Our body shop needs a six-axis robot arm for spot welding, supplied with its floor plate, hose pack and C gun.
It will work between fixtures in two-shift car body lines. The control cabinet and weld timer already exist.

1. Volume: 800 a year. Factory cost aim: €30,000 each, without cabinet and timer.
2. Carry 130 kg at the tool flange, gun included.
3. Reach 2,650 mm from the turning axis to the wrist centre. Turn a full circle. Also reach over its own back, without turning, to at least 1,700 mm behind the turning axis.
4. Speed: at least 110°/s on the three main axes and 160°/s on each wrist axis.
5. Return to a taught point within ±0.3 mm.
6. Tools fit ISO 9409-1-125-6-M10 bolts and dowel, with a 63 mm centring spigot, as our present tools have.
7. Gun: at least 2.4 kN tip force, 6.5 kA and 50 mm opening. No weld current may pass through the arm.
8. Supplies: 200 V three-phase motor power and 24 V from the cabinet, 400 V from the timer, air at 6 bar, water at 4 bar. Bring a signal socket and two air lines to the elbow for other tools.
9. Floor space: 1.4 × 1.4 m at most, on a plain concrete floor.
10. Complete mass under 2,100 kg. Our trucks must be able to lift it; their forks are 125 × 50 mm.
11. Hold position when power fails. If control fails, the three main axes must be physically stopped just past their ranges.
12. Taught positions must survive power-off and routine servicing.
13. Surroundings: weld spatter, dust and dripping water. The wrist must come off as one unit for repair.

**Design reasoning**

## What 130 kg asks at full stretch

A gun's weight sits beyond the flange, so I size the joints with the load's centre 300 mm in front of it. My mass estimates are 50 kg for the wrist, 70 for the forearm, 130 for the elbow casing with its motors, and 220 for the lower arm.

- Elbow, forearm level: 130 × 9.81 × 1.775 m = 2.3 kN m, plus about 1.3 for the links: 3.6 kN m.
- Shoulder, leaning fully forward: 3.6 at the elbow, 380 kg × 9.81 × 1.12 m = 4.2, and 1.3 for the lower arm: 9.1 kN m.
- Roll and bend: 130 × 9.81 × 0.525 m = 0.67 kN m.

The links follow from the reach. The shoulder stands 285 mm forward of the turning axis, the lower arm is 1,150 long and leans 76° forward, and the forearm is 1,250 long: 285 + 1,150 sin 76° + 1,250 = 2,651 mm.

## Reaching over its own back

| Choice | Alternative | Why it loses |
|---|---|---|
| Elbow motor and reducer at the elbow | Parallel link from the shoulder | It locks in line with the arm once in every 180° of elbow travel, and the elbow is to swing 255° |
| Spring balancer | Counterweight | 3.9 kN m at a 0.5 m lever is 800 kg, which breaks the mass limit |
| Wrist motors at the elbow | Motors in the wrist | 33 kg moved out 1.2 m adds 0.39 kN m; the elbow has 0.1 to spare |
| Hollow turning reducer, motor beside it | Coaxial motor | The motor would fill the centre, and the cables would drag round outside |
| Cored castings | Welded boxes | Each box would be cut, fitted, welded and relieved 800 times a year; the cost aim favours a pattern |

With the lower arm 60° back, the wrist centre gets 1,961 mm behind the turning axis. The elbow opens from 25° to 280°.

## Taking weight off the shoulder

Three nested springs pull on a 150 mm crank. Together they give about 102 N/mm. At full forward lean they are 255 mm shorter than free: 26 kN, or 3.9 kN m. That leaves the motor 5.2 kN m, and the figure hardly changes from 40° of lean onward. The 280 mm can already has only 8 mm on each side between the turret's walls, and inside it the springs pass the trunnion seats with 4 mm to spare, so wider springs don't fit.

The balancer lets shoulder and elbow share one motor type, which serves the cost aim. The price is a shoulder that is above its continuous torque at long reach. To hold 130 kg there, it needs a stronger motor, with a brake to match, and a larger reducer, all good for more than 5.2 kN m at the joint. That ends the sharing with the elbow and adds cost and mass; its room in the turret, and whether the existing cabinet can feed it, have to be worked out.

## Six drives, three motor types

Joint torque includes 85% gearing efficiency and the reducer's own limit.

| Axis | Motor, total ratio | Rated / peak, kN m | Needed, kN m | Top speed, motor rpm |
|---|---|---|---|---|
| Turn | 5.5 kW, 155 | 4.6 / 11.6 | 7.1 peak: about 2,500 kg m² to speed in 0.8 s | 130°/s, 3,370 |
| Shoulder | 4.5 kW, 171 | 4.1 / 10.3 | 5.2 hold | 130°/s, 3,710 |
| Elbow | 4.5 kW, 153 | 3.7 / 9.2 | 3.6 hold | 130°/s, 3,320 |
| Roll | 1.3 kW, 110.5 | 0.78 / 1.95 | 0.67 | 215°/s, 3,960 |
| Bend | 1.3 kW, 121 | 0.85 / 2.37 | 0.67 | 180°/s, 3,630 |
| Twist | 1.3 kW, 74.7 | 0.42 / 1.05 | 0.26, load 200 mm off axis | 300°/s, 3,740 |

The motors may run at 4,000 rpm. All have brakes and absolute encoders. The reducers are bought cycloidal units whose main bearings also carry the joints; the bend has a ball bearing on its other side as well. The turning bearing sees 600 kg centred about 1.8 m out, 10.6 kN m of its 20.6. The roll bearing is tighter: about 1.16 of 1.76 kN m at rest. Speeding up the turn in 0.6 s at full reach adds about 1.4 sideways, 1.8 in all, so with this load the controller must take 0.8 s, which gives 1.6. A shoulder lift in that time is worse, as it adds straight to the weight: 1.16 × (1 + 2.84 × 2.9 / 9.81) = 2.1, a miss. Slower lifts or a larger roll reducer must be settled before release.

At the elbow, fifteen M12 screws on a 180 mm circle hold by friction: 15 × 70 kN × 0.15 × 0.09 m = 14 kN m, against a 9.2 peak. In the plain forearm tube, 164 mm across with 9 mm walls, that whole peak gives 9.2 kN m / 161 cm³ = 57 MPa. Heat-treated A356 yields near 165 MPa, so it bears this peak, at about 38% of iron's weight for the same shape. Its fatigue strength is only about 60 MPa, before notches: life at the tube's pads and root has to be worked out from the work cycle, and the wall thickened if it falls short.

## Three shafts through one forearm

Spur gears in the casing turn three concentric shafts. The outer drives the roll reducer. The middle one drives the bend reducer through a mitre pair. The inner one crosses the bend axis through mitre gears and three 29-tooth spur gears to the twist reducer.

The inner shaft is 17 mm thick and 917 long. Held only at its ends it would whirl near 2,500 rpm, but it turns at 3,550. Two bearings at its thirds tie it to the 32 mm middle shaft, and I estimate that the two together whirl only near 5,400 rpm.

## Stopping a joint that turns a full circle

A fixed stop would cost the turning axis part of its circle. The turret's dog therefore pushes a slider, which has 33 mm of travel each way between two lugs. It stops the turret about 1.5° past each half turn. Peak torque puts 11.6 kN m / 0.24 m = 48 kN on a lug, so the lugs are 60 mm thick. Shoulder and elbow meet rubber buffers 2° and 1° past their ranges.

A runaway turn at 130°/s also brings ½ × 2,500 × 2.27² = 6.4 kJ. At 48 kN that takes 133 mm to absorb, even with the motor off, and the solid slider has no such give. Nor have the rubber buffers, whose 20 mm would take up less than 1 kJ at that force: the load alone brings ½ × 130 × (2.9 × 2.27)² = 2.8 kJ to the shoulder's and 1.1 kJ to the elbow's. All three axes need energy absorbers that also overcome their motors' peak torque, with lugs and dog worked out for the force. They will run further past their ranges, but the shoulder must stop within 7° forward: its outer balancer spring is 233 mm long at full lean and solid at 9.25 coils × 23 = 213 mm, and 20 mm on the 150 mm crank is 7.6°.

## The gun and its current

An 80 mm cylinder at 6 bar gives 0.6 × 5,027 = 3.0 kN, or about 2.7 after friction. The 45 kVA transformer gives 7.5 kA at 6 V. Phenolic plates, shoulder washers and ceramic pins insulate the cylinder and the copper C arm from the aluminium cheeks. The C arm's leg bends at 3.0 kN × 0.30 m / 31 cm³, about 30 MPa.

## Materials and processes

| Pieces | Material | Process, and what it asks |
|---|---|---|
| Turret, lower arm, wrist body, swing housing, fork brackets | Ductile iron | Sand-cast; draft, core openings, 3 mm left for machining |
| Base, balancer can and lid, shoulder motor plate | Cast iron | Sand-cast, machined |
| Elbow casing, forearm | A356, T6 | Sand-cast; washers under the M12 heads |
| Pedestal, gear cover | A356 | Sand-cast, machined |
| Spur gears, pinions | 16MnCr5 | Hobbed, case-hardened; bores and seats ground |
| Drive shafts, wrist sleeve | 42CrMo4 | Turned; splines hobbed on the shafts |
| Springs | Spring steel | Hot-coiled, peened, ends ground |
| Tool flange, roll flange, stop slider | C45 | Turned; slider flame-cut |
| Wrist motors' plate, gun plate and cheeks | 6061-T6 | Laser-cut, then bored or drilled |
| Floor plate; sheet covers | S235; DC01 | Flame-cut; laser-cut |
| C arm | Copper | Drop-forged with 3° draft, seats milled |

Motors, reducers, bearings, seals, mitre gears, transformer and cylinder are bought.

## Cables, assembly and repair

The harness rises through a 108 mm bore in the turning axis, then runs in a 54 mm conduit along the lower arm to the elbow. A junction cover there carries the signal socket and two air ports. The weld supplies keep to their own hose pack, over two supports on casing and forearm.

The turning reducer goes under the turret before the base, which would hide its case screws. The springs are closed in a press. The rod's eye then rests on its guide, so they stay captive. Arm and balancer, pinned together, go into the turret, followed by the shoulder reducer. The balancer's trunnion pins come next, and need the rod drawn out 2 mm against 12 kN. Shoulder motor, elbow, shafts, forearm and wrist follow. The wrist comes off its splines after eight M10 screws, with two jacking threads to help. Changing the turning reducer means lifting the robot off its floor plate, as the screws that hold the base to it are reached from below.

## Check against the brief

| Need | Verdict |
|---|---|
| 1 Cost | Not costed. The wrist's shared motors, the balancer and castings serve it; the stronger shoulder drive and the energy absorbers add to it |
| 2 Payload | Missed for continuous holding at long reach: even with the load at the flange, the shoulder needs about 4.8 kN m against 4.1. Peak torque covers moves, but the roll bearing doesn't yet bear quick lifts; heating over a work cycle to be tested. The elbow's spare 0.1 kN m must also carry the hose pack and its supports: to be tested. That spare is only 10 kg at 1 m, so pack and links must be weighed first, and a larger elbow drive fitted if they exceed it |
| 3 Reach | Met: 2,651 mm, full circle, 1,961 mm behind. Hose pack's freedom there to be tested |
| 4 Speed | Met: 130°/s, and 180°/s or more. Roll has 1% motor speed left at its top |
| 5 Repeatability | To be tested. Play in the turning gears alone is 0.24/147/37 × 2,876 = 0.13 mm at the flange |
| 6 Tool face | Met: six M10 on a 125 mm circle, a 10 mm dowel and a 63 mm recess for the spigot |
| 7 Gun | Force met at 2.7 kN, opening at 60 mm, current by rating at 7.5 kA; insulated. C arm's spring and heating to be tested |
| 8 Supplies | Met; water flow to be tested. With four poles for each encoder, two for the battery and 17 for the elbow socket, the panel's signal socket needs 24 + 2 + 17 = 43. One of 37 poles would leave the elbow six short, so it has 48, in a shell 36. The wrist motors' socket has the same shell, but its 16 contacts lie elsewhere, so neither plug goes into the other's socket |
| 9 Floor | Met: 1,180 × 1,220 mm. At full reach the weight only just balances, so the four anchors are essential; their hold in the concrete is to be tested |
| 10 Mass, forks | Estimated at 1,855 kg, to be weighed. Fork openings are 141 mm wide, and 74 high above the screw heads, so the forks fit; lifting to be tested |
| 11 Holding, stops | Brakes and stops fitted, but missed at full speed, which neither the slider stop nor the rubber buffers can absorb. The shoulder's brake must hold 5.2 kN m / 171 = 30 N m; this and full-speed impact are to be tested |
| 12 Positions | Met for power-off and battery changes: two battery plugs let the new pack go on first. Taking the wrist off parts the bend and twist splines; both axes must then be set by their zero marks, and the return to taught points tested |
| 13 Surroundings, wrist | Wrist removal met; seals against spatter and water to be tested |

## Shoulder too weak, stops too stiff

The model below still has the 4.5 kW shoulder drive, the solid slider stop and the rubber buffers. All three must change before release. Its roll reducer must also give way to a larger one, unless lifts at full reach are slowed.

design.py (build123d, millimetres) builds the pieces and their assembly, and ends with product, the parts list, where each made piece names the folder of its shop programs. Part 1 of 6:

FILE: design.py
"""Six-axis spot welding robot, 130 kg payload, 2650 mm reach, with its floor plate, hose pack and C gun.

Each link has its own frame: X forward, Y to the robot's left, Z up, as it stands with the lower arm upright and the
forearm level. The axes are S (turn), L (shoulder), U (elbow), R (roll), B (bend) and T (twist).
"""

import functools
import math
from types import SimpleNamespace
from typing import NamedTuple

from build123d import *


# ---------------------------------------------------------------- axes and pose
PLATE_T = 32
SHOULDER_X, SHOULDER_Z = 285, 730
LOWER_ARM, FOREARM, WRIST_TO_FLANGE = 1150, 1250, 225
TURNED, LEAN, RISE, BENT = -4, 57.5, 16, 104  # S; lower arm back from upright; forearm up from level; B down
L_FORWARD, L_BACK = 76, 60
ELBOW_SHUT, ELBOW_OPEN = 25, 280  # angle between the arms: covers -130 to +240 against the horizon
B_RANGE = 130

UP, DOWN = Location(), Rot(180, 0, 0)
LEFT, RIGHT = Rot(-90, 0, 0), Rot(90, 0, 0)
FORE = Location(Plane.YZ)
AFT = FORE * Rot(0, 180, 0)

BASE = Pos(0, 0, PLATE_T) * Rot(0, 0, 180)
TURRET = BASE * Rot(0, 0, TURNED)
SHOULDER = Pos(SHOULDER_X, 0, SHOULDER_Z)
ARM = TURRET * SHOULDER * Rot(0, -LEAN, 0)
ELBOW = Pos(0, 0, LOWER_ARM)
CASING = ARM * ELBOW * Rot(0, LEAN - RISE, 0)
WRIST = CASING * Pos(FOREARM, 0, 0)
SWING = WRIST * Rot(0, BENT, 0)
TOOL = SWING * Pos(WRIST_TO_FLANGE, 0, 0)

# ---------------------------------------------------------------- workshop standards
STOCK = 3  # left on castings for machining
DRAFT = 1.5
LEAD = 0.5  # lead-in on bores, spigots and shaft ends
SLIP = 0.04  # off a spigot that slides into an H7 bore
TIGHT = 0.06  # on a bush or shank that is pressed in
GRIP = 0.04  # on a pin that is pressed into aluminium
SNUG = 0.02  # off a shaft that takes a keyed gear, or a pin that slips in
RING_GRIP = 0.012  # on the seat of a bearing ring (k5, N6)
EASY = 0.12  # off a large spigot (f7)
DOWEL_PLAY = 0.1  # in the piece that slips over a dowel
RUN = 0.2  # between the turning parts of a bought unit, on the diameter
PITCH = {3: 0.5, 4: 0.7, 5: 0.8, 6: 1, 8: 1.25, 10: 1.5, 12: 1.75, 16: 2, 20: 2.5, 27: 2}
TAP_DRILL = {3: 2.5, 4: 3.3, 5: 4.2, 6: 5, 8: 6.8, 10: 8.5, 12: 10.2, 16: 14, 20: 17.5, 27: 25}
CLEAR = {3: 3.4, 4: 4.5, 5: 5.5, 6: 6.6, 8: 9, 10: 11, 12: 13.5, 16: 17.5, 20: 22}
HEAD = {3: 5.5, 4: 7, 5: 8.5, 6: 10, 8: 13, 10: 16, 12: 18, 16: 24, 20: 30}
SOCKET = {3: 2.5, 4: 3, 5: 4, 6: 5, 8: 6, 10: 8, 12: 10, 16: 14, 20: 17}
COUNTERBORE = {3: 6.5, 4: 8, 5: 10, 6: 11, 8: 15, 10: 18, 12: 20, 16: 26, 20: 34}
NIPPLE_THREAD, PLUG_THREAD = 6, 8  # grease goes in at a nipple, and out at a plug
SQUEEZED = 0.75  # what is left of an O-ring's cord between two faces
KEYS = {14: (5, 2.3), 15: (5, 2.3), 22: (6, 2.8), 32: (4, 1.8), 35: (10, 3.3)}  # shaft: key width, depth in the hub (DIN 6885)
WASHER = (13, 24, 2.5)
DRILL_POINT, JIG_POINT = 140, 118  # carbide drills on the machines, and the jig's
CLAMP_HOLE = 6.6  # large castings are screwed to the machine's table through these


def sin(degrees):
    return math.sin(math.radians(degrees))


def cos(degrees):
    return math.cos(math.radians(degrees))


def polar(r, degrees):
    return r * cos(degrees), r * sin(degrees)


def level(z):
    return Pos(0, 0, z)


def spots(way, *points):
    return [Pos(*point) * way for point in points]


def circle(z, d, count, start=0):
    return around(z, d, [start + 360 * k / count for k in range(count)])


def around(z, d, angles):
    return [Pos(*polar(d / 2, angle), z) for angle in angles]


def grid(z, across, along):
    return [Pos(x, y, z) for x in sorted({-across / 2, across / 2}) for y in sorted({-along / 2, along / 2})]


def via(frame, places):
    return [frame * place for place in places]


def both_sides(*corners):
    """The corners of a half outline, and their mirror images in the first axis."""
    return [*corners, *((x, -y, *r) for x, y, *r in reversed(corners))]


class Screws(NamedTuple):
    """A set of socket cap screws, class 12.9. Each place is where a head bears, Z out of the hole; grip is what the screw clamps, its washer included."""

    name: str
    size: int
    length: float
    grip: float
    places: list
    washer: float = 0

    @property
    def seats(self):
        return [place * level(-self.washer) for place in self.places]

    def via(self, frame):
        return self._replace(places=via(frame, self.places))

    def within(self, frame):
        return self.via(frame.inverse())

    def only(self, first, last):
        return self._replace(places=self.places[first:last])

    def at(self, frame):
        return [frame * place * make_screw(self.size, self.length) for place in self.places]

    @property
    def copies(self):
        return [f"{self.name}-{k + 1}" for k in range(len(self.places))]


class Dowels(NamedTuple):
    """A set of dowel pins. Each place lies in the joint, Z toward the piece that slips over the pin; its other half is pressed in."""

    name: str
    d: int
    length: int
    places: list
    over: float = 0  # on the diameter, for soft metal
    diamond: bool = False  # beside a large spigot: the free half is relieved along X, so that it only stops the piece turning

    via, within, only, copies = Screws.via, Screws.within, Screws.only, Screws.copies

    def at(self, frame):
        return [frame * place * level(-self.length / 2) * make_dowel(self.d + self.over, self.length, self.diamond) for place in self.places]


# ---------------------------------------------------------------- features
# They work inside a BuildPart. Those that a machine cuts are noted with the piece, and the programs take their sizes from there.
NOTED, FEATURES = [], {}


def note(kind, at=UP, **sizes):
    NOTED.append(SimpleNamespace(kind=kind, at=at, **sizes))


def piece(make):
    @functools.cache
    @functools.wraps(make)
    def made(*sizes):
        first = len(NOTED)
        part = make(*sizes)
        FEATURES[id(part)] = NOTED[first:]
        del NOTED[first:]
        return part

    return made


def features(part):
    return FEATURES[id(part)]


def outline(*corners):
    """A sketch through corners (x, y), or (x, y, radius)."""
    with BuildSketch(mode=Mode.PRIVATE) as sketch:
        with BuildLine():
            points, radii = [c[:2] for c in corners], [c[2] if len(c) > 2 else 0 for c in corners]
            if any(radii):
                FilletPolyline(*points, radius=radii, close=True)
            else:
                Polyline(*points, close=True)
        make_face()
    return sketch.sketch


def panel(x0, x1, y0, y1, r=0):
    return outline((x0, y0, r), (x1, y0, r), (x1, y1, r), (x0, y1, r))


def disc(d, x=0, y=0):
    with BuildSketch(mode=Mode.PRIVATE) as sketch:
        with Locations((x, y)):
            Circle(d / 2)
    return sketch.sketch


def prism(sketch, depth, taper=0, edge=0, foot=0):
    """A sketch drawn up along Z, with draft, and with its top edge and its foot rounded."""
    with BuildPart(mode=Mode.PRIVATE) as body:
        extrude(sketch, depth, dir=(0, 0, 1), taper=taper)
        for radius, end in ((edge, -1), (foot, 0)):
            if radius:
                fillet(body.faces().sort_by(Axis.Z)[end].outer_wire().edges(), radius)
    return body.part


def spun(*corners):
    """A body turned about Z from corners (diameter, z), or (diameter, z, radius)."""
    with BuildPart(mode=Mode.PRIVATE) as body:
        revolve(Plane.XZ * outline(*[(d / 2, *rest) for d, *rest in corners]), Axis.Z)
    return body.part


def rod(d, z0, z1):
    return spun((0, z0), (d, z0), (d, z1), (0, z1))


def pad(d, height, sunk=0, edge=2):
    """A round cast pad with draft, its top at z = 0."""
    return spun((0, 0), (d, 0, edge), (d + 0.07 * (height + sunk), -height - sunk), (0, -height - sunk))


def block(x0, x1, y0, y1, z0, z1, r=0):
    with BuildPart(mode=Mode.PRIVATE) as body:
        with Locations((x0, y0, z0)):
            Box(x1 - x0, y1 - y0, z1 - z0, align=Align.MIN)
        if r:
            fillet(body.edges(), r)
    return body.part


def blend(*levels):
    """A ruled body through (z, sketch) levels."""
    with BuildPart(mode=Mode.PRIVATE) as body:
        loft([level(z) * sketch for z, sketch in levels], ruled=True)
    return body.part


def wall(sketch, y0, y1, edge=0, foot=0):
    """A sketch in X and Z, drawn from y1 to the right as far as y0."""
    return Pos(0, y1, 0) * RIGHT * prism(sketch, y1 - y0, 0, edge, foot)


def cut(*tools):
    add(list(tools), mode=Mode.SUBTRACT)


def steps(z, *runs):
    """Corners (diameter, z) of a stepped shaft or bore that starts at z: each run is (diameter, where it ends)."""
    corners = []
    for d, end in runs:
        corners += [(d, z), (d, end)]
        z = end
    return corners


def turned(outside, inside=(), lead=LEAD, grooves=()):
    """A round body from its outside and its bore, both in rising z. Square outer corners are chamfered; grooves are (root diameter, z0, z1)."""
    bottom, top = outside[0][1], outside[-1][1]
    bore = list(inside) or [(0, bottom), (0, top)]
    if bore[0][1] > bottom:
        bore = [(0, bottom), (0, bore[0][1]), *bore]
    if bore[-1][1] < top:
        bore = [*bore, (0, bore[-1][1]), (0, top)]
    loop = list(dict.fromkeys([*outside, *bore[::-1]]))
    corners = []
    for (d0, z0), (d, z), (d1, z1) in zip(loop[-1:] + loop, loop, loop[1:] + loop[:1]):
        come, go = Vector((d - d0) / 2, z - z0), Vector((d1 - d) / 2, z1 - z)
        if lead and d and abs(come.dot(go)) < 1e-6 and come.cross(go).Z > 0 and min(come.length, go.length) > 1.9 * lead:
            corners += [(d + 2 * v.X, z + v.Y) for v in (-come.normalized() * lead, go.normalized() * lead)]
        else:
            corners.append((d, z))
    add(spun(*corners))
    for root, z0, z1 in grooves:
        cut(spun((root, z0), (1000, z0), (1000, z1), (root, z1)))
    note("turned", corners=corners, grooves=grooves)


def point_length(d, angle=DRILL_POINT):
    return d / 2 / math.tan(math.radians(angle / 2))


def drilled(places, d, depth, through=True, over=0, reamed=False, angle=DRILL_POINT):
    """Holes down from each place; over is what they also take above it."""
    tip = 0 if through else point_length(d, angle)
    tool = spun((0, over), (d, over), (d, -depth), (0, -depth - tip))
    cut(*[place * tool for place in places])
    for place in places:
        note("reamed" if reamed else "drilled", place, d=d, depth=depth, through=through, over=over, angle=angle)


def sunk(places, d, depth):
    """Flat-bottomed counterbores and spot faces, from each place up."""
    tool = rod(d, 0, depth)
    cut(*[place * tool for place in places])
    for place in places:
        note("sunk", place, d=d, over=depth)


def tapped(places, size, depth, through=False):
    core, drill_depth = TAP_DRILL[size], depth + 2 * PITCH[size]
    blind = [(core, -depth), (core, -drill_depth), (0, -drill_depth - point_length(core))]
    tool = spun((0, 0), (size, 0), (size, -depth), *([(0, -depth)] if through else blind))
    cut(*[place * tool for place in places])
    for place in places:
        note("tapped", place, size=size, depth=depth, drill_depth=drill_depth, through=through)


def ported(at, size, length, through=True):
    """A way for grease, with a thread at its mouth."""
    core, depth = TAP_DRILL[size], length if length < 16 else 12
    cut(at * rod(size, -depth, 0), at * spun((0, 0), (core, 0), (core, -length), (0, -length - point_length(core, JIG_POINT) * (not through))))
    note("ported", at, size=size, depth=depth, length=length, through=through)


def ring_groove(at, bore, cord):
    """An O-ring's groove in a face of a bought reducer. The ring is stretched a little over its inner wall."""
    inside, outside = bore + 0.1 * cord, bore + 2.8 * cord
    cut(at * spun((inside, -SQUEEZED * cord), (outside, -SQUEEZED * cord), (outside, 0), (inside, 0)))


def centre_hole(at):
    """What the tailstock's centre leaves."""
    cut(at * spun((0, 0), (8 * math.tan(math.radians(30)), 0), (0, -4)))


def threaded(size, z0, z1):
    """An outside thread on a turned piece; it is drawn plain."""
    note("threaded", size=size, z0=z0, z1=z1)


def holes_for(screws, head=0, depth=0):
    """Clearance holes for a set of screws, counterbored by head."""
    if head:
        sunk(screws.seats, WASHER[1] + 2 if screws.washer else COUNTERBORE[screws.size], head)
    drilled(screws.seats, CLEAR[screws.size], depth or screws.grip - screws.washer)


def seats_for(dowels, angle=DRILL_POINT):
    drilled(dowels.places, dowels.d, dowels.length / 2 + 1, False, reamed=True, angle=angle)


def eyes_for(dowels, through=0, angle=DRILL_POINT):
    """The holes that slip over a set of dowels: blind, or through a wall of that thickness."""
    drilled([place * DOWN for place in dowels.places], dowels.d + DOWEL_PLAY, through or dowels.length / 2 + 1, bool(through), reamed=True, angle=angle)


def zero_mark(at):
    """One of the two dots that face each other across a joint at its zero; the encoder is set by them."""
    drilled([at * level(0.5)], 4, 2, False, angle=JIG_POINT)


def threads_for(screws, through=0):
    """Tapped holes for a set of screws: blind, or through a wall of that thickness."""
    depth = through or math.ceil(screws.length - screws.grip + 1.5 * PITCH[screws.size])
    tapped([place * level(-screws.grip) for place in screws.places], screws.size, depth, bool(through))


def bored(at, d, depth, cored=0, lead=LEAD, over=0):
    """A milled seat, down from at. cored is the opening that is there before it."""
    mouth = [(0, over), (d + 2 * lead, over)] if over else [(0, 0)]
    cut(at * spun(*dict.fromkeys([*mouth, (d + 2 * lead, 0), (d, -lead), (d, -depth), (0, -depth)])))
    note("bored", at, d=d, depth=depth, cored=cored, lead=lead, over=over)


def faced(at, d, inside=0, over=2 * STOCK, spigot=False):
    """A milled ring face. It may run up to a spigot of the inside diameter."""
    cut(at * spun((inside, 0), (d, 0), (d, over), (inside, over)))
    note("faced", at, d=d, inside=inside, over=over, spigot=spigot)


def back_faced(at, d, inside):
    """The hidden side of a flange, milled with a disc cutter that reaches round its rim."""
    cut(at * spun((inside, 0), (d + 2, 0), (d + 2, 2 * STOCK), (inside, 2 * STOCK)))
    note("backed", at * DOWN, d=d, inside=inside, over=2 * STOCK)


def cleared(at, sketch, over=2 * STOCK, cutter=20, island=None, through=False):
    """A milled face or pocket floor: all that stands above it within the sketch is taken off."""
    cut(at * prism(sketch, over))
    note("cleared", at, sketch=sketch, over=over, cutter=cutter, island=island, through=through)


def keyway(d, z0, z1):
    width, depth = KEYS[d]
    cut(block(0, d / 2 + depth, -width / 2, width / 2, z0, z1))
    note("keyway", width=width, to=d / 2 + depth, z0=z0, z1=z1)


def key_floor(d, z0, z1):
    """The face that the parallel key of a shaft along Z lies on, on its +X side, and the key's height."""
    width, depth = KEYS[d]
    height = min(width, 8)
    return Pos(d / 2 + depth - 0.3 - height, 0, (z0 + z1) / 2) * FORE, height


def key_slot(width, length):
    with BuildSketch(mode=Mode.PRIVATE) as slot:
        SlotOverall(length, width, rotation=90)
    return slot.sketch


def key_seat(d, z0, z1):
    """For a square-ended key, which bears over its whole length."""
    (floor, height), width = key_floor(d, z0, z1), KEYS[d][0]
    cleared(floor, key_slot(width, z1 - z0 + width), height + 2, width - 1)


def with_key(d, z0, z1, square=True):
    (floor, height), width = key_floor(d, z0, z1), KEYS[d][0]
    add(floor * prism(panel(-width / 2, width / 2, (z0 - z1) / 2, (z1 - z0) / 2) if square else key_slot(width, z1 - z0), height))


def gap_angle(module, count, r, backlash):
    """Half the angle, in degrees, of the gap between two 20 degree involute teeth at radius r."""
    pitch_r = module * count / 2
    involute = lambda angle: math.tan(angle) - angle
    there = math.acos(min(pitch_r * cos(20) / r, 1))
    return math.degrees((math.pi * module + 2 * backlash) / (4 * pitch_r) - involute(math.radians(20)) + involute(there))


def toothed(module, count, z0, z1, backlash=0.12):
    """Hobbed teeth; the middle of a gap lies on +X."""
    pitch_r = module * count / 2
    root, foot, tip = pitch_r - 1.25 * module, pitch_r - 0.87 * module, pitch_r + 1.1 * module
    half = lambda r: gap_angle(module, count, r, backlash)
    inward = lambda r, by: (r, max(half(r) - math.degrees(by * module / r), 0.3 * half(r)))
    fillet_ = 0.33 if count < 60 else 0.22
    flank = [inward(root, fillet_), inward(root + 0.11 * module, fillet_ / 3), *((r, half(r)) for r in (foot, pitch_r - 0.2 * module, tip))]
    one, other = ([polar(r, side * angle) for r, angle in flank] for side in (1, -1))
    with BuildSketch(mode=Mode.PRIVATE) as gap:
        with BuildLine():
            for side in (one, other):
                ThreePointArc(*side[:3])
                ThreePointArc(*side[2:])
            Line(one[0], other[0])
            Polyline(one[-1], (tip + module, 0), other[-1])
        make_face()
    tool = level(z0) * prism(gap.sketch, z1 - z0)
    cut(*[Rot(0, 0, 360 * k / count) * tool for k in range(count)])
    note("toothed", module=module, count=count, z0=z0, z1=z1, backlash=backlash)


def spline_minor(count):
    return count - 1.6


def splined(count, z0, z1):
    """A broached hub for a module 1 involute spline. Its bore is spline_minor()."""
    radii = (spline_minor(count) / 2 - 0.2, count / 2, count / 2 + 1.2)
    side = [(r, gap_angle(1, count, r, -0.06)) for r in radii]
    ridge = [(r, -angle) for r, angle in side[::-1]] + side
    corners = [tuple(round(v, 3) for v in polar(r, angle + 360 * k / count)) for k in range(count) for r, angle in ridge]
    cut(level(z0) * prism(outline(*corners), z1 - z0))
    note("splined", corners=corners, z0=z0, z1=z1)


def mesh(phase, teeth, other, heading):
    """How far a gear with other teeth is turned to mesh with one that is turned by phase, and from which it lies along heading."""
    return heading + 180 - (0.5 - (heading - phase) * teeth / 360) * 360 / other


class Folded(NamedTuple):
    """A strip bent from sheet: its flats along X, the bends between them, and its width along Y."""

    thickness: float
    radius: float
    width: float
    flats: tuple
    bends: tuple

    def leg(self, index):
        """The frame at the start of a flat, on the sheet's underside."""
        frame = Location()
        for flat, bend in zip(self.flats[:index], self.bends):
            centre = self.thickness + self.radius if bend > 0 else -self.radius
            frame = frame * Pos(flat, 0, centre) * Rot(0, -bend, 0) * level(-centre)
        return frame

    def on(self, index, *points):
        """Places on the upper face of a flat, from its middle."""
        return [self.leg(index) * Pos(self.flats[index] / 2 + x, y, self.thickness) for x, y in points]


def folded(strip):
    with BuildSketch(mode=Mode.PRIVATE) as section:
        with BuildLine():
            sides = []
            for z in (0, strip.thickness):
                spot = lambda index, x: (lambda p: (p.X, p.Z))((strip.leg(index) * Pos(x, 0, z)).position)
                for index, flat in enumerate(strip.flats):
                    line = Line(spot(index, 0), spot(index, flat))
                    if index < len(strip.bends):
                        TangentArc(line @ 1, spot(index + 1, 0), tangent=line % 1)
                sides.append((spot(0, 0), line @ 1))
            for end in zip(*sides):
                Line(*end)
        make_face()
    add(wall(section.sketch, -strip.width / 2, strip.width / 2))
    note("folded", strip=strip)


def blank(sketch, z0, z1, windows=()):
    """A flat piece cut from sheet or plate."""
    add(level(z0) * prism(sketch, z1 - z0))
    if windows:
        cut(*[level(z0) * prism(window, z1 - z0) for window in windows])
    note("blank", sketch=sketch, z0=z0, z1=z1, windows=windows)


# ---------------------------------------------------------------- standard parts
BEARINGS = {6001: (12, 28, 8), 6005: (25, 47, 12), 6007: (35, 62, 14), 6010: (50, 80, 16), 6204: (20, 47, 14), 6703: (17, 23, 4), 6808: (40, 52, 7),
            6814: (70, 90, 10), 6903: (17, 30, 7), 6909: (45, 68, 12), 6912: (60, 85, 13), 61903: (17, 30, 7)}
# The wrist's grease passes through the open 6903; the 6814 is pressed on both rings, and so has more clearance. The others are 2RS
BEARING_MARKS = {6903: " open", 6814: "-2RS C3"}
NEEDLES = (17, 23, 12)  # HK1712

# O-rings: bore and cord. Faces that close a grease room without one are laid on liquid gasket
SLEEVE_RING, S_RING, L_RING, LARGE_RING, SMALL_RING = (131, 3), (355, 3), (235, 3), (175, 3), (110, 3)
ROD_SET_SCREW, MITRE_SET_SCREW, GREASE_PLUG = (8, 20), (4, 5), (PLUG_THREAD, 8)
LUG_PALM = 0.3  # of the cable's diameter


@piece
def make_screw(size, length):
    with BuildPart() as screw:
        add(spun((0, -length), (0.9 * size, -length), (size, 0.05 * size - length), (size, 0), (HEAD[size], 0), (HEAD[size], 0.9 * size), (HEAD[size] - 0.2 * size, size),
                 (0, size)))
        with BuildSketch(Plane.XY.offset(size)):
            RegularPolygon(SOCKET[size] / 2, 6, major_radius=False)
        extrude(amount=-0.55 * size, mode=Mode.SUBTRACT)
    return screw.part


@piece
def make_set_screw(size, length):
    with BuildPart() as screw:
        add(spun((0, -length), (0.8 * size, -length), (size, 0.1 * size - length), (size, 0), (0, 0)))
        with BuildSketch():
            RegularPolygon(size / 4, 6, major_radius=False)
        extrude(amount=-0.39 * length, mode=Mode.SUBTRACT)
    return screw.part


def journal(number):
    return BEARINGS[number][0] + RING_GRIP


def housing(number):
    return BEARINGS[number][1] - RING_GRIP


def race(number, play):
    """Where the two rings meet."""
    bore, outside, width = BEARINGS[number]
    lands, balls = (bore + share * (outside - bore) + 2 * play for share in (0.35, 0.7))
    return steps(0, (lands, 0.3 * width - play), (balls, 0.7 * width + play), (lands, width))


@piece
def make_inner_ring(number):
    bore, _, width = BEARINGS[number]
    with BuildPart() as ring:
        turned(race(number, 0), steps(0, (bore, width)), 0.4)
    return ring.part


@piece
def make_outer_ring(number):
    _, outside, width = BEARINGS[number]
    with BuildPart() as ring:
        turned(steps(0, (outside, width)), race(number, 0.04), 0.4)
    return ring.part


@piece
def make_needle_bearing():
    bore, outside, width = NEEDLES
    with BuildPart() as cup:
        turned(steps(0, (outside + RING_GRIP, width)), steps(0, (bore + 0.04, width)), 0.4)
    return cup.part


@piece
def make_lip_seal(shaft, outside, width):
    lip, rim, skin = shaft - 0.6, outside + 0.25, min((outside - shaft) / 10, 1.5)  # as sold, before it is pressed in
    with BuildPart() as seal:
        add(spun((lip, width - skin), (shaft + 2 * skin, 0), (rim, 0), (rim, width), (outside - 2 * skin, width), (outside - 2 * skin, 1.5 * skin),
                 (shaft + 4 * skin, 1.5 * skin), (shaft + 3 * skin, width), (lip, width)))
    return seal.part


@piece
def make_o_ring(bore, cord):
    with BuildPart() as ring:
        Torus((bore + cord) / 2, cord / 2)
    return ring.part


def face_ring(at, bore, cord):
    """An O-ring in its groove or recess, under the face at."""
    return at * level(-SQUEEZED * cord / 2) * make_o_ring(bore, cord)


@piece
def make_circlip(groove, outside, thickness):
    with BuildPart() as clip:
        add(spun((groove, 0), (outside, 0), (outside, thickness), (groove, thickness)))
        cut(block(0, outside, -2, 2, 0, thickness))
    return clip.part


def lug_end(wire):
    """Where the cable leaves a lug."""
    return Pos(0, -3.1 * wire, 0.65 * wire) * RIGHT


@piece
def make_lug(size, wire):
    """A crimped tube lug for a screw of that size. Its palm lies on z = 0."""
    with BuildPart() as lug:
        add(prism(panel(-0.9 * wire, 0.9 * wire, -1.7 * wire, 0.9 * wire, 0.3 * wire), LUG_PALM * wire))
        add(lug_end(wire) * spun((0, -1.7 * wire), (1.25 * wire, -1.7 * wire), (1.25 * wire, 0), (wire, 0), (wire, -1.2 * wire), (0, -1.2 * wire)))
        cut(rod(size + 0.5, 0, wire))
    return lug.part


@piece
def make_key(d, z0, z1):
    with BuildPart() as key:
        with_key(d, z0, z1)
    return key.part


@piece
def make_dowel(d, length, diamond):
    with BuildPart() as dowel:
        turned(steps(0, (d, length)), lead=0.1 * d)
        if diamond:
            cut(*[level(length / 2) * prism(outline((0, 0.7 * d), (side * 0.35 * d, 0), (0, -0.7 * d), (side * d, -0.7 * d), (side * d, 0.7 * d)), length) for side in (1, -1)])
    return dowel.part


@piece
def make_grease_nipple():
    with BuildPart() as nipple:
        add(spun((0, -6), (NIPPLE_THREAD, -6), (NIPPLE_THREAD, 4), (4.5, 7), (6.5, 9, 1.5), (4, 12), (0, 12)))
        with BuildSketch():
            RegularPolygon(4.5, 6, major_radius=False)
        extrude(amount=4)
    return nipple.part


@piece
def make_washer(size, outside, thickness):
    with BuildPart() as washer:
        blank(disc(outside), 0, thickness, [disc(CLEAR[size])])
    return washer.part


@piece
def make_plain_washer():
    bore, outside, thickness = WASHER
    with BuildPart() as washer:
        turned(steps(0, (outside, thickness)), steps(0, (bore, thickness)), 0)
    return washer.part


# ---------------------------------------------------------------- servo motors
class Motor(NamedTuple):
    """Catalogue sizes. The flange's face is z = 0, the shaft points to +Z, the sockets to -Y."""

    square: float
    flange: float
    pilot: float
    bolt_circle: float
    bolt: int
    shaft: int
    shaft_length: float
    collar: float
    frame_end: float
    brake_end: float
    cap: float
    cap_end: float
    rotor: float
    socket: int
    lead: float

    def screws(self, name, length, at):
        return Screws(name, self.bolt, length, self.flange, via(at * DOWN, circle(self.flange, self.bolt_circle, 4, 45)))

    @property
    def ring(self):
        """The O-ring round the pilot."""
        return round(self.pilot), 2

    @property
    def recess(self):
        """Diameter and depth of the O-ring's recess in the motor's seat."""
        return self.pilot + 2.75 * self.ring[1], SQUEEZED * self.ring[1]

    @property
    def sockets(self):
        """Where the power plug and the encoder plug seat."""
        return spots(RIGHT, (0, -self.square / 2 - 4, -(self.frame_end + self.brake_end) / 2), (0, -self.cap / 2 - 8, -(self.brake_end + self.cap_end) / 2))


S_MOTOR = Motor(220, 20, 200, 235, 12, 35, 79, 15, 138, 188, 130, 240, 130, 40, 20)
ARM_MOTOR = Motor(180, 18, 114.3, 200, 12, 35, 79, 15, 205, 262, 125, 314, 110, 40, 16)
WRIST_MOTOR = Motor(120, 12, 110, 145, 8, 22, 55, 16, 150, 196, 100, 240, 66, 23, 10)
PILOT_HEIGHT, SOCKET_LENGTH = 4, 10
ENCODER_SOCKET, ENCODER_LEAD = 17, 8  # no power plug fits it
PLUG_SIZES = {40: (1.5, 66, 44, 52), 23: (1, 40, 27, 30), 17: (1, 32, 22, 24)}  # thread: its pitch, the plug's height, its outlet's height and reach


def motor_seat(at, motor, cored=0):
    """The bore for a motor's pilot, under the recess of its O-ring."""
    d, depth = motor.recess
    bored(at, d, depth, cored, 0)
    bored(at * level(-depth), motor.pilot, PILOT_HEIGHT + 1 - depth, cored)


def motor_section(motor, fins):
    """A square with its corners taken back for the screw heads."""
    half, notch = motor.square / 2 - 2, motor.bolt_circle / 2 * cos(45) - HEAD[motor.bolt] / 2 - 7
    quarter = [(half, -notch + 5), (half, notch - 5), (half - 5, notch), (notch + 6, notch), (notch, notch + 6), (notch, half - 5)]
    with BuildSketch(mode=Mode.PRIVATE) as section:
        add(outline(*[(x * cos(a) - y * sin(a), x * sin(a) + y * cos(a)) for a in (0, 90, 180, 270) for x, y in quarter]))
        if fins:
            with PolarLocations(half, 4), GridLocations(0, (2 * notch - 10) / (fins + 1), 1, fins):
                Rectangle(10, 5, mode=Mode.SUBTRACT)
    return section.sketch


@piece
def make_motor_frame(motor):
    half = motor.square / 2
    with BuildPart() as frame:
        add(level(-motor.flange) * prism(panel(-half, half, -half, half, 8), motor.flange))
        add(rod(motor.pilot - EASY, 0, PILOT_HEIGHT))
        add(level(-motor.frame_end) * prism(motor_section(motor, 7), motor.frame_end - motor.flange))
        cut(rod(motor.shaft + 5 + RUN / 2, -motor.frame_end, PILOT_HEIGHT), rod(motor.rotor + 2, 12 - motor.frame_end, -motor.flange - 12))
        holes_for(motor.screws("", 0, UP))
    return frame.part


@piece
def make_motor_rotor(motor):
    with BuildPart() as rotor:
        turned(steps(20 - motor.cap_end, (12, -motor.brake_end), (motor.shaft + 5, 12.1 - motor.frame_end), (motor.rotor, -motor.flange - 12.1),
                     (motor.shaft + 5, motor.collar), (motor.shaft - SNUG, motor.shaft_length)))
        with_key(motor.shaft, motor.collar + 6, motor.shaft_length - 4, False)
        tapped([level(motor.shaft_length)], 12 if motor.shaft > 30 else 8, 25)
    return rotor.part


@piece
def make_motor_brake(motor):
    length, half = motor.brake_end - motor.frame_end, motor.square / 2
    with BuildPart() as brake:
        add(level(-motor.brake_end) * prism(motor_section(motor, 0), length, foot=3))
        add(motor.sockets[0] * block(-motor.socket * 0.75, motor.socket * 0.75, -length / 2 + 4, length / 2 - 4, -10, 0))
        add(motor.sockets[0] * rod(motor.socket, 0, SOCKET_LENGTH))
        if motor.shaft > 30:
            add(block(-42, 42, half - 8, half + 12, 4 - motor.brake_end, -motor.frame_end - 2, 5))  # terminal box
        cut(*[Pos(side * half, 0, -z) * block(-6, 6, -half, half, -2, 2) for side in (1, -1) for z in range(motor.frame_end + 8, motor.brake_end - 8, 8)])  # fins
        cut(rod(motor.shaft + 6, -motor.brake_end, -motor.frame_end))
    return brake.part


@piece
def make_motor_encoder(motor):
    with BuildPart() as encoder:
        add(spun((0, -motor.cap_end), (motor.cap - 14, -motor.cap_end, 4), (motor.cap - 4, 8 - motor.cap_end), (motor.cap, -motor.brake_end), (13, -motor.brake_end),
                 (13, 18 - motor.cap_end), (0, 18 - motor.cap_end)))
        cut(*[at * block(-5, 2, -1.5, 1.5, 12 - motor.cap_end, -motor.brake_end - 8) for at in (Rot(0, 0, 15 * k) * Pos(motor.cap / 2, 0) for k in range(-4, 17))])  # ribs
        add(block(-motor.cap * 0.15, motor.cap * 0.15, -motor.cap / 2 - 8, -motor.cap / 5, -motor.cap_end - 3, -motor.brake_end - 3, 2))
        add(motor.sockets[1] * rod(ENCODER_SOCKET, 0, SOCKET_LENGTH))
    return encoder.part


def plug_end(socket):
    """Where the cable leaves an angled plug."""
    _, _, height, reach = PLUG_SIZES[socket]
    return Pos(0, -reach, height) * RIGHT


@piece
def make_plug(socket):
    _, height, _, reach = PLUG_SIZES[socket]
    with BuildPart() as plug:
        add(spun((socket, 0), (socket + 7, 0), (socket + 7, SOCKET_LENGTH + 2), (socket - 1, SOCKET_LENGTH + 5), (socket - 1, height, 3), (0, height),
                 (0, SOCKET_LENGTH + 1), (socket, SOCKET_LENGTH + 1)))
        add(plug_end(socket) * rod(0.8 * socket, -reach, 0))
    return plug.part


ELBOW_FLANGE, ELBOW_HOLES, ELBOW_BEND, ELBOW_REACH, ELBOW_DROP, CONDUIT_D = (100, 80), (84, 60), 50, 54, 70, 54
ELBOW_MOUTH = Pos(0, -ELBOW_DROP, ELBOW_REACH) * RIGHT


def elbow_flange(margin):
    across, along = (size / 2 + margin for size in ELBOW_FLANGE)
    return panel(-across, across, -along, along, 8 + margin)


@piece
def make_conduit_elbow():
    """A flanged plastic elbow. The flange lies on z = 0, and the conduit leaves toward -Y."""
    with BuildPart() as elbow:
        add(prism(elbow_flange(0), 6))
        for d, past, mode in ((CONDUIT_D + 12, 0, Mode.ADD), (CONDUIT_D + 1, 1, Mode.SUBTRACT)):
            with BuildLine(Plane.YZ):
                FilletPolyline((0, -past), (0, ELBOW_REACH), (-ELBOW_DROP - past, ELBOW_REACH), radius=ELBOW_BEND)
            with BuildSketch(Plane.XY.offset(-past)):
                Circle(d / 2)
            sweep(mode=mode)
        add(ELBOW_MOUTH * spun((CONDUIT_D + 6, -16), (CONDUIT_D + 18, -16), (CONDUIT_D + 18, 0), (CONDUIT_D + 6, 0)))
        drilled(grid(6, *ELBOW_HOLES), CLEAR[6], 6)
    return elbow.part


def elbow_screws(name, at):
    return Screws(name, 6, 16, 6, via(at, grid(6, *ELBOW_HOLES)))


# ---------------------------------------------------------------- floor plate, base and fork brackets
PLATE_L, PLATE_W, ANCHOR_D, ANCHOR_IN = 1180, 1220, 24, 55
FOOT_T, EAR_Z, BASE_TOP, S_SEAT_Z = 45, 50, 150, 125
BOX_BACK, BOX_HALF, BOX_TOP = -490, 150, 185
CORNERS = ((1, 1), (-1, -1), (1, -1), (-1, 1))
EAR_BOLTS, BRACKET_BOLTS = ((322, 258), (266, 308)), ((332, 200), (212, 298))
BRACKET_T, POCKET_TOP, LIFT_EYE = 34, 188, (450, 510)
PAD_L, PAD_W, PAD_AT = 80, 180, (440, 390)
BASE_CLAMPS = spots(DOWN, *[(x * 250, y * 200, 4) for x, y in CORNERS])

ANCHOR_SCREWS = Screws("Base bolt", 20, 80, EAR_Z, spots(UP, *[(sx * x, sy * y, EAR_Z) for sx, sy in CORNERS for x, y in EAR_BOLTS]))
BRACKET_SCREWS = Screws("Bracket screw", 16, 60, BRACKET_T, spots(UP, *[(sx * x, sy * y, EAR_Z + BRACKET_T) for sx, sy in CORNERS for x, y in BRACKET_BOLTS]))
BASE_DOWELS = Dowels("Base dowel", 16, 40, spots(UP, (294, 283, 0), (-294, -283, 0)))

# S reducer: hollow, its carrier on the base and its case under the turret
S_CARRIER_D, S_CASE_D, S_CASE_TOP, S_SPIGOT_D, S_HOLLOW = 330, 410, 225, 350, 132
S_GEAR_Z, S_GEAR_TOP, S_GEAR_BORE, FLOOR_TOP = 234, 256, 146, 272
SLEEVE_D, SLEEVE_BORE, DECK_UNDER = 120, 108, 100
DECK_Z, S_FLANGE_Z = 84, 180
S_CARRIER_SCREWS = Screws("S carrier screw", 16, 70, S_SEAT_Z - DECK_Z, via(DOWN, circle(-DECK_Z, 260, 16)))
COLLAR_D, COLLAR_TOP, SLEEVE_RING_Z = 136, 139, 132  # the carrier holds the sleeve down by its collar
S_CASE_SCREWS = Screws("S case screw", 12, 65, S_CASE_TOP - S_FLANGE_Z, via(DOWN, around(-S_FLANGE_Z, 382, [15 * k - 52.5 for k in range(20)])))
S_GEAR_SCREWS = Screws("Centre gear screw with thread lock", 8, 25, 13, circle(S_GEAR_Z + 13, 168, 6))
S_CARRIER_DOWELS = Dowels("S carrier dowel", 16, 32, via(Rot(0, 0, 11.25), around(S_SEAT_Z, 260, [0])), diamond=True)
S_CASE_DOWELS = Dowels("S case dowel", 12, 24, via(Rot(0, 0, 60), around(S_CASE_TOP, 382, [0])), diamond=True)

# S stop: the turret's dog pushes a slider to one of two lugs, and so is stopped 1.5 degrees past each half turn
STOP_R, STOP_DECK, STOP_GAP, STOP_LUG, STOP_LEAN = 240, 145, 116, 60, 2
SLIDER_L, SLIDER_T, HORN_W, HORN_TOP, DOG_W, DOG_UNDER = 50, 40, 24, 222, 30, 191
SLIDER_AT, SLIDER_TRAVEL = Pos(-STOP_R, 0, STOP_DECK) * FORE, (STOP_GAP - SLIDER_L) / 2
SLIDER_SCREWS = Screws("Slider screw with thread lock", 16, 200, STOP_LUG + STOP_GAP, spots(RIGHT, (-STOP_R, -STOP_GAP / 2 - STOP_LUG, STOP_DECK + 21)))

# connector panel
PANEL = Pos(BOX_BACK, 0, 108) * AFT
PANEL_W, PANEL_H, PANEL_T = 284, 132, 4
PANEL_SCREWS = Screws("Panel screw", 6, 16, PANEL_T, grid(PANEL_T, PANEL_W - 20, PANEL_H - 20))
# MIL-DTL-5015 shells: flange, square of its holes, screw, coupling thread, hole in the panel
SHELLS = {40: (69.9, 55.6, 4, 63.5, 62), 36: (63.5, 49.2, 4, 57.2, 56), "signals": (63.5, 49.2, 4, 57.2, 56)}  # the signals' 48 poles take a shell 36 too
BASE_SOCKETS, SOCKET_BEHIND = {40: Pos(-88, 8, PANEL_T), 36: Pos(-14, -12, PANEL_T), "signals": Pos(55, 20, PANEL_T)}, 22  # S, L and U; R, B and T; signals


def socket_screws(name, *shells):
    return Screws(name, SHELLS[shells[0]][2], 8, 4, [BASE_SOCKETS[shell] * place for shell in shells for place in grid(4, SHELLS[shell][1], SHELLS[shell][1])])


POWER_SOCKET_SCREWS, SIGNAL_SOCKET_SCREWS = socket_screws("Power socket screw", 40, 36), socket_screws("Signal socket screw", "signals")
BOARD_L, BOARD_W, BOARD_T, BOARD_RADIUS, STANDOFF = 70, 50, 1.6, 3, 8
BOARD_PLUGS = {"J1": (-18, -12), "J2": (-18, 10), "J3": (20, 0)}  # battery, fresh battery while it is changed, encoders
BOARD_SCREWS = Screws("Board screw", 3, 6, BOARD_T, grid(BOARD_T, BOARD_L - 10, BOARD_W - 10))
BATTERY, BATTERY_HEIGHT = Pos(72, -30, 0) * Rot(0, 180, 0), 31  # four AA cells
BATTERY_SCREWS = Screws("Battery screw", 4, 8, 4, grid(4, 68, 0))
AIR_INLETS = spots(UP, (105, 31, PANEL_T), (105, 2, PANEL_T))
AIR_THREAD, AIR_PITCH, AIR_FLATS, AIR_BEHIND = 20, 1, 24, 20

# battery board, earth screw and the harness's clamp, inside the base
BOX_ROOF, WAY_ROOF, EARTH_WIRE, STANDOFF_THREAD = 158, 110, 6, 4
BOARD = Pos(-385, -52, BOX_ROOF - STANDOFF) * DOWN
EARTH_AT = Pos(-380, 60, BOX_ROOF) * DOWN * Rot(0, 0, -90)
EARTH_SCREWS = Screws("Earth screw", 6, 10, LUG_PALM * EARTH_WIRE, [EARTH_AT * level(LUG_PALM * EARTH_WIRE)])
HARNESS_D, HARNESS_DROP, TURRET_RING_Z = 66, 54, 332
HARNESS_CLAMPS = [Pos(-250, 0, WAY_ROOF) * DOWN, Pos(0, -HARNESS_DROP, TURRET_RING_Z) * LEFT * Rot(0, 0, 90)]  # in the base, and over the sleeve in the turret
HARNESS_SCREWS = Screws("Harness screw", 6, 20, 8, [at * place for at in HARNESS_CLAMPS for place in grid(8, 56, 0)])


@piece
def make_floor_plate():
    with BuildPart() as plate:
        blank(panel(-PLATE_L / 2, PLATE_L / 2, -PLATE_W / 2, PLATE_W / 2, 8), -PLATE_T, 0)
        drilled(grid(0, PLATE_L - 2 * ANCHOR_IN, PLATE_W - 2 * ANCHOR_IN), ANCHOR_D, PLATE_T)
        threads_for(ANCHOR_SCREWS, PLATE_T)
        seats_for(BASE_DOWELS, JIG_POINT)
    return plate.part


@piece
def make_bracket_pad():
    with BuildPart() as packing:
        blank(panel(-PAD_L / 2, PAD_L / 2, -PAD_W / 2, PAD_W / 2, 10), 0, EAR_Z)
    return packing.part


def ear(sx, sy):
    return Pos(sx * 275, sy * 255) * Rot(0, 0, math.degrees(math.atan2(-sx, sy)))


@functools.cache
def base_body():
    """The outside of the casting: a foot with four ears, a dome, and the connector box."""
    side = ((382, 150, 70), (378, 290, 70), (300, 362, 70), (205, 358, 60), (0, 248, 400), (-205, 358, 60), (-325, 352, 70), (BOX_BACK - 3, 180, 25))
    foot = outline((268, 0, 170), *both_sides(*side))
    with BuildPart(mode=Mode.PRIVATE) as body:
        add(blend(*[(z, foot.scale(size)) for z, size in ((-STOCK, 1), (FOOT_T - 4, 0.994), (FOOT_T, 0.984))]))
        add(spun((0, 20), (548, 20), (546, FOOT_T + 1), (500, FOOT_T + 8, 22), (488, 132, 42), (420, BASE_TOP), (0, BASE_TOP)))
        add(level(20) * prism(panel(BOX_BACK + 6, -150, -BOX_HALF, BOX_HALF, 16), BASE_TOP - 25, 2, 6))
        add(level(21) * prism(panel(BOX_BACK + 5, -262, -BOX_HALF - 2, BOX_HALF + 2, 16), BOX_TOP - 21, 2, 6))
        cut(Pos(-372, 0, BOX_TOP - 10) * blend((0, panel(-78, 78, -112, 112, 14)), (11, panel(-82, 82, -116, 116, 18))))
        lug = panel(-STOP_R - 30, SLIDER_T / 2 - STOP_R, STOP_GAP / 2, STOP_GAP / 2 + STOP_LUG + 2, 3)
        add([level(STOP_DECK - 1) * prism(sketch, BOX_TOP - STOP_DECK, STOP_LEAN) for sketch in (lug, mirror(lug, Plane.XZ, mode=Mode.PRIVATE))])
        add([ear(*corner) * level(30) * prism(panel(-100, 100, -42, 62, 40), EAR_Z + STOCK - 30, 3) for corner in CORNERS])
    return body.part


@functools.cache
def base_room():
    """The hollow under the deck, and the cable way from the panel to it."""
    with BuildPart(mode=Mode.PRIVATE) as room:
        add(spun((0, -STOCK), (480, -STOCK), (456, 112, 25), (390, 112, 6), (330, DECK_Z - STOCK, 6), (210, DECK_Z - STOCK, 6), (180, DECK_UNDER, 6),
                 (SLEEVE_D - 8, DECK_UNDER), (SLEEVE_D - 8, 126), (0, 126)))
        add(block(BOX_BACK - 30, -290, -122, 122, 60, BOX_ROOF, 12))
        add(block(-440, -150, -95, 95, -30, WAY_ROOF, 12) & level(-STOCK) * prism(panel(-450, -140, -100, 100), 130))
    return room.part


@functools.cache
def base_casting():
    with BuildPart(mode=Mode.PRIVATE) as casting:
        add(base_body())
        add(block(BOX_BACK, BOX_BACK + 22, -146, 146, 38, 178))  # seat of the panel
        cut(base_room(), spun((0, S_SEAT_Z + STOCK), (S_CARRIER_D - 8, S_SEAT_Z + STOCK), (S_CARRIER_D - 6, BASE_TOP), (0, BASE_TOP)), rod(SLEEVE_D - 8, 120, 130))
        cut(block(-170, 170, -400, 400, -STOCK, 4), block(-520, 400, -150, 150, -STOCK, 4), block(-262, 262, -212, 212, -STOCK, 4))  # it stands on its ears
        cut(*[Pos(0, side * 272, 0) * block(-20, 20, -14, 14, -STOCK, 24) for side in (1, -1)])  # locating notches
    return casting.part


@piece
def make_base():
    with BuildPart() as base:
        add(base_casting())
        drilled(BASE_CLAMPS, CLAMP_HOLE, FOOT_T)
        for sx, sy in CORNERS:
            end = 400 if sx > 0 else 520
            cleared(DOWN, outline(*[(sx * x, -sy * y, 21) for x, y in ((240, 125), (end, 125), (end, 390), (145, 390), (145, 190), (240, 190))]), STOCK, 40)
            cleared(ear(sx, sy) * level(EAR_Z), panel(-101, 101, -43, 63, 41), STOCK)
        holes_for(ANCHOR_SCREWS)
        threads_for(BRACKET_SCREWS)
        bored(level(BASE_TOP), S_CARRIER_D, BASE_TOP - S_SEAT_Z, S_CARRIER_D - 8, 1)
        faced(level(S_SEAT_Z), S_CARRIER_D - 14, 0, STOCK)
        bored(level(S_SEAT_Z), SLEEVE_D, S_SEAT_Z - DECK_UNDER, SLEEVE_D - 8, 1)
        faced(level(DECK_Z) * DOWN, 344, 196, STOCK)
        drilled([place * level(-S_CARRIER_SCREWS.grip) * DOWN for place in S_CARRIER_SCREWS.places], CLEAR[16], S_CARRIER_SCREWS.grip)
        threads_for(PANEL_SCREWS.via(PANEL))
        threads_for(EARTH_SCREWS)
        threads_for(HARNESS_SCREWS.only(0, 2))
        tapped([place * level(-BOARD_T - STANDOFF) for place in via(BOARD, BOARD_SCREWS.places)], 3, STANDOFF_THREAD + 1)
        eyes_for(BASE_DOWELS, EAR_Z + STOCK)
        far, deep = BASE_DOWELS.places[1], BASE_DOWELS.length / 2 + 2  # a slot that points at the near dowel
        toward = Rot(0, 0, -math.degrees(math.atan2(far.position.X, far.position.Y)))
        cleared(far * toward * level(deep) * DOWN, key_slot(BASE_DOWELS.d + DOWEL_PLAY, BASE_DOWELS.d + 3), deep, 12)
        seats_for(S_CARRIER_DOWELS)
        cleared(Pos(-STOP_R, -STOP_GAP / 2 - STOP_LUG, STOP_DECK + 7), panel(-24, 35, -32, 0, 11), BOX_TOP - STOP_DECK - 6)  # for the screw's head
        holes_for(SLIDER_SCREWS, depth=STOP_LUG + 1)
        tip, engaged = SLIDER_SCREWS.places[0] * level(-SLIDER_SCREWS.length - 2) * DOWN, SLIDER_SCREWS.length - SLIDER_SCREWS.grip
        drilled([tip * level(STOP_LUG - engaged)], CLEAR[16], STOP_LUG - engaged, False, angle=JIG_POINT)  # the tap's way into the far lug
        tapped([tip], 16, engaged + 3, True)
        zero_mark(Pos(200, 0, BASE_TOP))
    return base.part


@piece
def make_stop_slider():
    half, lean = SLIDER_L / 2, math.tan(math.radians(STOP_LEAN))
    side = [(half + 3 * lean, 2), (half + 41 * lean, 40, 2), (HORN_W / 2, 44, 4), (HORN_W / 2, HORN_TOP - STOP_DECK, 3)]
    with BuildPart() as slider:
        blank(outline(*side, *[(-x, *rest) for x, *rest in side[::-1]]), -SLIDER_T / 2, SLIDER_T / 2)
        drilled([SLIDER_AT.inverse() * SLIDER_SCREWS.places[0] * level(SLIDER_L / 2 + 2 - STOP_LUG - STOP_GAP / 2)], 16.5, SLIDER_L + 4)
    return slider.part


def bracket_tunnel():
    """The fork's way through a bracket."""
    return Pos(320, 0, 0) * FORE * prism(panel(284, 425, EAR_Z + BRACKET_T + 4, POCKET_TOP - 14, 12), 190)


@functools.cache
def bracket_body():
    top = EAR_Z + BRACKET_T
    with BuildPart(mode=Mode.PRIVATE) as body:
        add(level(EAR_Z) * prism(outline((184, 270, 22), (318, 166, 22), (400, 236, 30), (490, 244, 28), (492, 610, 41), (184, 324, 22)), BRACKET_T, 4, 4))
        add(blend((top - 6, panel(348, 466, 263, 446, 10)), (POCKET_TOP - 12, panel(372, 436, 267, 442, 10)), (POCKET_TOP, panel(375, 433, 277, 432, 10))))
        for x in (381, 404, 427):
            add(blend((top - 6, panel(x - 6, x + 6, 430, 466, 4)), (POCKET_TOP - 30, panel(x - 3, x + 3, 432, 445, 2))))
        for (x, y), d in ((EAR_BOLTS[0], 40), (EAR_BOLTS[1], 40), (LIFT_EYE, 42)):
            cut(Pos(x, y) * spun((0, EAR_Z), (d, EAR_Z), (d + 3, top + 1), (0, top + 1)))
    return body.part


def bracket_casting(hand):
    """hand is 1 at the front left and the rear right, -1 at the other two corners."""
    with BuildPart(mode=Mode.PRIVATE) as casting:
        add(bracket_body())
        cut(bracket_tunnel())
        if hand < 0:
            mirror(about=Plane.XZ, mode=Mode.REPLACE)
    return casting.part


@piece
def make_fork_bracket(hand):
    first = 0 if hand > 0 else 4
    with BuildPart() as bracket:
        add(bracket_casting(hand))
        holes_for(BRACKET_SCREWS.only(first, first + 2))
    return bracket.part

@piece
def make_cable_sleeve():
    with BuildPart() as sleeve:
        turned(steps(DECK_UNDER, (SLEEVE_D + 0.1, S_SEAT_Z), (COLLAR_D - 0.2, COLLAR_TOP - 0.3), (SLEEVE_D, FLOOR_TOP + 16)),
               steps(DECK_UNDER, (SLEEVE_BORE, FLOOR_TOP + 16)), 1,
               [(COLLAR_D - 4.8, SLEEVE_RING_Z - 2, SLEEVE_RING_Z + 2)])
    return sleeve.part


@piece
def make_s_carrier():
    with BuildPart() as carrier:
        turned(steps(S_SEAT_Z, (S_CARRIER_D - EASY, 151), (320, 160), (330, 215), (320, S_CASE_TOP)),
               steps(S_SEAT_Z, (COLLAR_D, COLLAR_TOP), (S_HOLLOW, 200), (188 + RUN, 210), (186 + RUN, S_CASE_TOP)))
        threads_for(S_CARRIER_SCREWS)
        eyes_for(S_CARRIER_DOWELS)
    return carrier.part


@piece
def make_s_case():
    with BuildPart() as case:
        turned(steps(153, (358, S_FLANGE_Z), (S_CASE_D, S_CASE_TOP), (S_SPIGOT_D - EASY, S_CASE_TOP + 4)),
               steps(153, (320 + RUN, 159.9), (330 + RUN, 215.1), (320 + RUN, S_CASE_TOP + 0.2), (187, S_CASE_TOP + 4)), 1)
        holes_for(S_CASE_SCREWS)
        seats_for(S_CASE_DOWELS)
        ring_groove(level(S_CASE_TOP), *S_RING)
    return case.part


@piece
def make_s_input():
    with BuildPart() as ring:
        turned(steps(200.1, (188, 209.9), (186, S_GEAR_Z), (S_GEAR_BORE - SLIP, S_GEAR_Z + 12)), steps(200.1, (S_HOLLOW, S_GEAR_Z + 12)))
        threads_for(S_GEAR_SCREWS)
    return ring.part


@piece
def make_connector_panel():
    with BuildPart() as plate:
        blank(panel(-PANEL_W / 2, PANEL_W / 2, -PANEL_H / 2, PANEL_H / 2, 6), 0, PANEL_T,
              [disc(SHELLS[shell][4], at.position.X, at.position.Y) for shell, at in BASE_SOCKETS.items()])
        holes_for(PANEL_SCREWS)
        for screws in (POWER_SOCKET_SCREWS, SIGNAL_SOCKET_SCREWS, BATTERY_SCREWS.via(BATTERY)):
            threads_for(screws, PANEL_T)
        drilled(AIR_INLETS, AIR_THREAD + 0.5, PANEL_T)
    return plate.part


@piece
def make_base_socket(shell):
    flange, holes, screw, barrel, hole = SHELLS[shell]
    with BuildPart() as socket:
        add(prism(panel(-flange / 2, flange / 2, -flange / 2, flange / 2, 5), 4))
        add(spun((0, -SOCKET_BEHIND), (hole - 1, -SOCKET_BEHIND), (hole - 1, 4), (barrel, 4), (barrel, 24), (barrel - 7, 24), (barrel - 7, 10), (0, 10)))
        add(block(-2, 2, barrel / 2 - 6, barrel / 2 - 2, 10, 22))  # key
        drilled(grid(4, holes, holes), CLEAR[screw], 4)
    return socket.part


@piece
def make_air_fitting():
    """It takes a tube on each side of the panel."""
    with BuildPart() as fitting:
        add(rod(AIR_THREAD, -AIR_BEHIND, 0))
        with BuildSketch():
            RegularPolygon(AIR_FLATS / 2, 6, major_radius=False)
        extrude(amount=8)
        add(rod(17, 8, 22))
        cut(spun((0, -AIR_BEHIND), *steps(-AIR_BEHIND, (10, -6), (8, 8), (10, 22)), (0, 22)))
    return fitting.part


@piece
def make_standoff():
    with BuildPart() as standoff:
        with BuildSketch():
            RegularPolygon(2.75, 6, major_radius=False)
        extrude(amount=-STANDOFF)
        add(rod(3, -STANDOFF - STANDOFF_THREAD, -STANDOFF))
        tapped([UP], 3, 5.5)
    return standoff.part


@piece
def make_battery_board():
    with BuildPart() as board:
        add(prism(panel(-BOARD_L / 2, BOARD_L / 2, -BOARD_W / 2, BOARD_W / 2, BOARD_RADIUS), BOARD_T))
        drilled(BOARD_SCREWS.places, 3.2, BOARD_T)
    return board.part


@piece
def make_battery_pack():
    with BuildPart() as pack:
        add(prism(panel(-40, 40, -8, 8, 4), BATTERY_SCREWS.grip))
        add(prism(panel(-27, 27, -15, 15, 3), BATTERY_HEIGHT, edge=2))
        holes_for(BATTERY_SCREWS)
    return pack.part


# ---------------------------------------------------------------- turret, S drive and L drive
FLOOR_D, FLOOR_UNDER, SKIRT_D, SKIRT_TOP, TURRET_WALL = 580, 254, 572, 452, 14
NICHE_BACK, NICHE_FRONT = -165, 148
TRAY_BACK, TRAY_FRONT, TRAY_UNDER, SILL_TOP = -196, 400, 445, 505
WALL_OUT, WALL_IN, WALL_TOP = -330, -308, 850
DRUM_D, DRUM_RIGHT, DRUM_LEFT, DRUM_RECESS = 440, -70, 92, 400
DRUM_NECK, DRUM_NECK_ROOM = (132, 400, -68, 90), (156, 378, -46, 68)  # back, front, right and left
BALANCER_Y, TRUNNION_X, TRUNNION_Z, TRUNNION_SPAN, TRUNNION_D = -160, -197, 735, 178, 50
TRUNNION_BOSSES = (132, 120)
TRUNNION = Pos(TRUNNION_X, BALANCER_Y, TRUNNION_Z)
TRUNNION_FACES = [TRUNNION * way * level(TRUNNION_SPAN) for way in (RIGHT, LEFT)]
TRUNNION_SCREWS = Screws("Trunnion screw", 8, 30, 12, [face * place for face in TRUNNION_FACES for place in circle(12, 84, 4, 45)])
HUB_COVER, HUB_COVER_D, HUB_HOLE = SHOULDER * RIGHT * level(-WALL_OUT + 1), 212, 180
HUB_COVER_SCREWS = Screws("Hub cover screw", 6, 16, 3, circle(3, 197, 4, 0))
TURRET_ELBOW = Pos(290, WALL_OUT - 4, 515) * RIGHT * Rot(0, 0, 180)
TURRET_ELBOW_SCREWS = elbow_screws("Turret elbow screw", TURRET_ELBOW)
USER_BOSSES = spots(RIGHT, *[(x, WALL_OUT - 8, z) for x, z in ((372, 828), (372, 628), (226, 608), (-78, 643), (38, 643), (-78, 822), (44, 822))])
DRUM_BOSS, FLOOR_HOLE = SHOULDER * Pos(0, -52, DRUM_D / 2 + 12), Pos(-112, 236, FLOOR_TOP)
LIFT_LUG = Pos(-213, 205, 654)
TURRET_CLAMPS = [place * DOWN for place in around(FLOOR_UNDER, 516, (62, 84, 96, 124, 195, 210, *range(240, 330, 15)))]
WALL_CLAMPS = spots(RIGHT, (-150, WALL_OUT, 825), (-80, WALL_OUT, 555), (300, WALL_OUT, 600), (200, WALL_OUT, 830))

# S drive: the motor's pinion turns the reducer's centre gear
S_MODULE, S_PINION_TEETH, S_GEAR_TEETH, S_REDUCTION = 2, 35, 147, 37
S_OFFSET = S_MODULE * (S_PINION_TEETH + S_GEAR_TEETH) / 2
S_DRIVE = Pos(0, S_OFFSET, 0)
S_GEAR_ROOM, PINION_PAD_Z = S_MODULE * (S_GEAR_TEETH + 2) + 8, S_GEAR_Z - 7  # the pad is the floor of the pinion's pocket
PEDESTAL_TOP, PEDESTAL_FOOT, PEDESTAL_SPIGOT, S_BEARING_Z, S_BEARING_PLAY = 455, 16, 92, 264, 0.2
S_MOTOR_AT = level(PEDESTAL_TOP) * DOWN * Rot(0, 0, 90)
S_MOTOR_SCREWS = S_MOTOR.screws("S motor screw", 40, S_MOTOR_AT)
PEDESTAL_SCREWS = Screws("Pedestal screw", 12, 35, PEDESTAL_FOOT, grid(FLOOR_TOP + PEDESTAL_FOOT, 132, 44))
S_NIPPLE, S_PLUG = spots(UP, (104, 60, FLOOR_TOP), (-104, 60, FLOOR_TOP))
S_PINION_PHASE = mesh(0, S_GEAR_TEETH, S_PINION_TEETH, 90)

# L drive, along the shoulder axis to the left
L_AXIS = SHOULDER * LEFT
L_OUTPUT, L_CARRIER_D, L_BODY_D, L_FLANGE_D, L_SEAT, L_FLANGE_END, L_CASE_END, L_MOTOR_Y, L_REDUCTION = -81, 280, 328, 370, 20, 50, 56, 76, 171
L_WEB, L_PLATE_D, L_PLATE_SPIGOT = -14, 290, 240
CHEEK_IN, CHEEK_PAD = -106, -128
L_CASE_SCREWS = Screws("L case screw", 12, 60, L_FLANGE_END - L_SEAT, circle(L_FLANGE_END, 348, 24, 7.5))
L_PLATE_SCREWS = Screws("L plate screw", 8, 20, 11, circle(L_CASE_END + 11, 264, 8, 22.5))
L_MOTOR_AT = level(L_MOTOR_Y) * DOWN
L_MOTOR_SCREWS = ARM_MOTOR.screws("L motor screw", 35, L_MOTOR_AT)
L_CARRIER_END, L_OUTPUT_CIRCLE, L_HEAD_SINK = 40, 210, 17  # the output screws pass through the carrier, into the arm's cheek
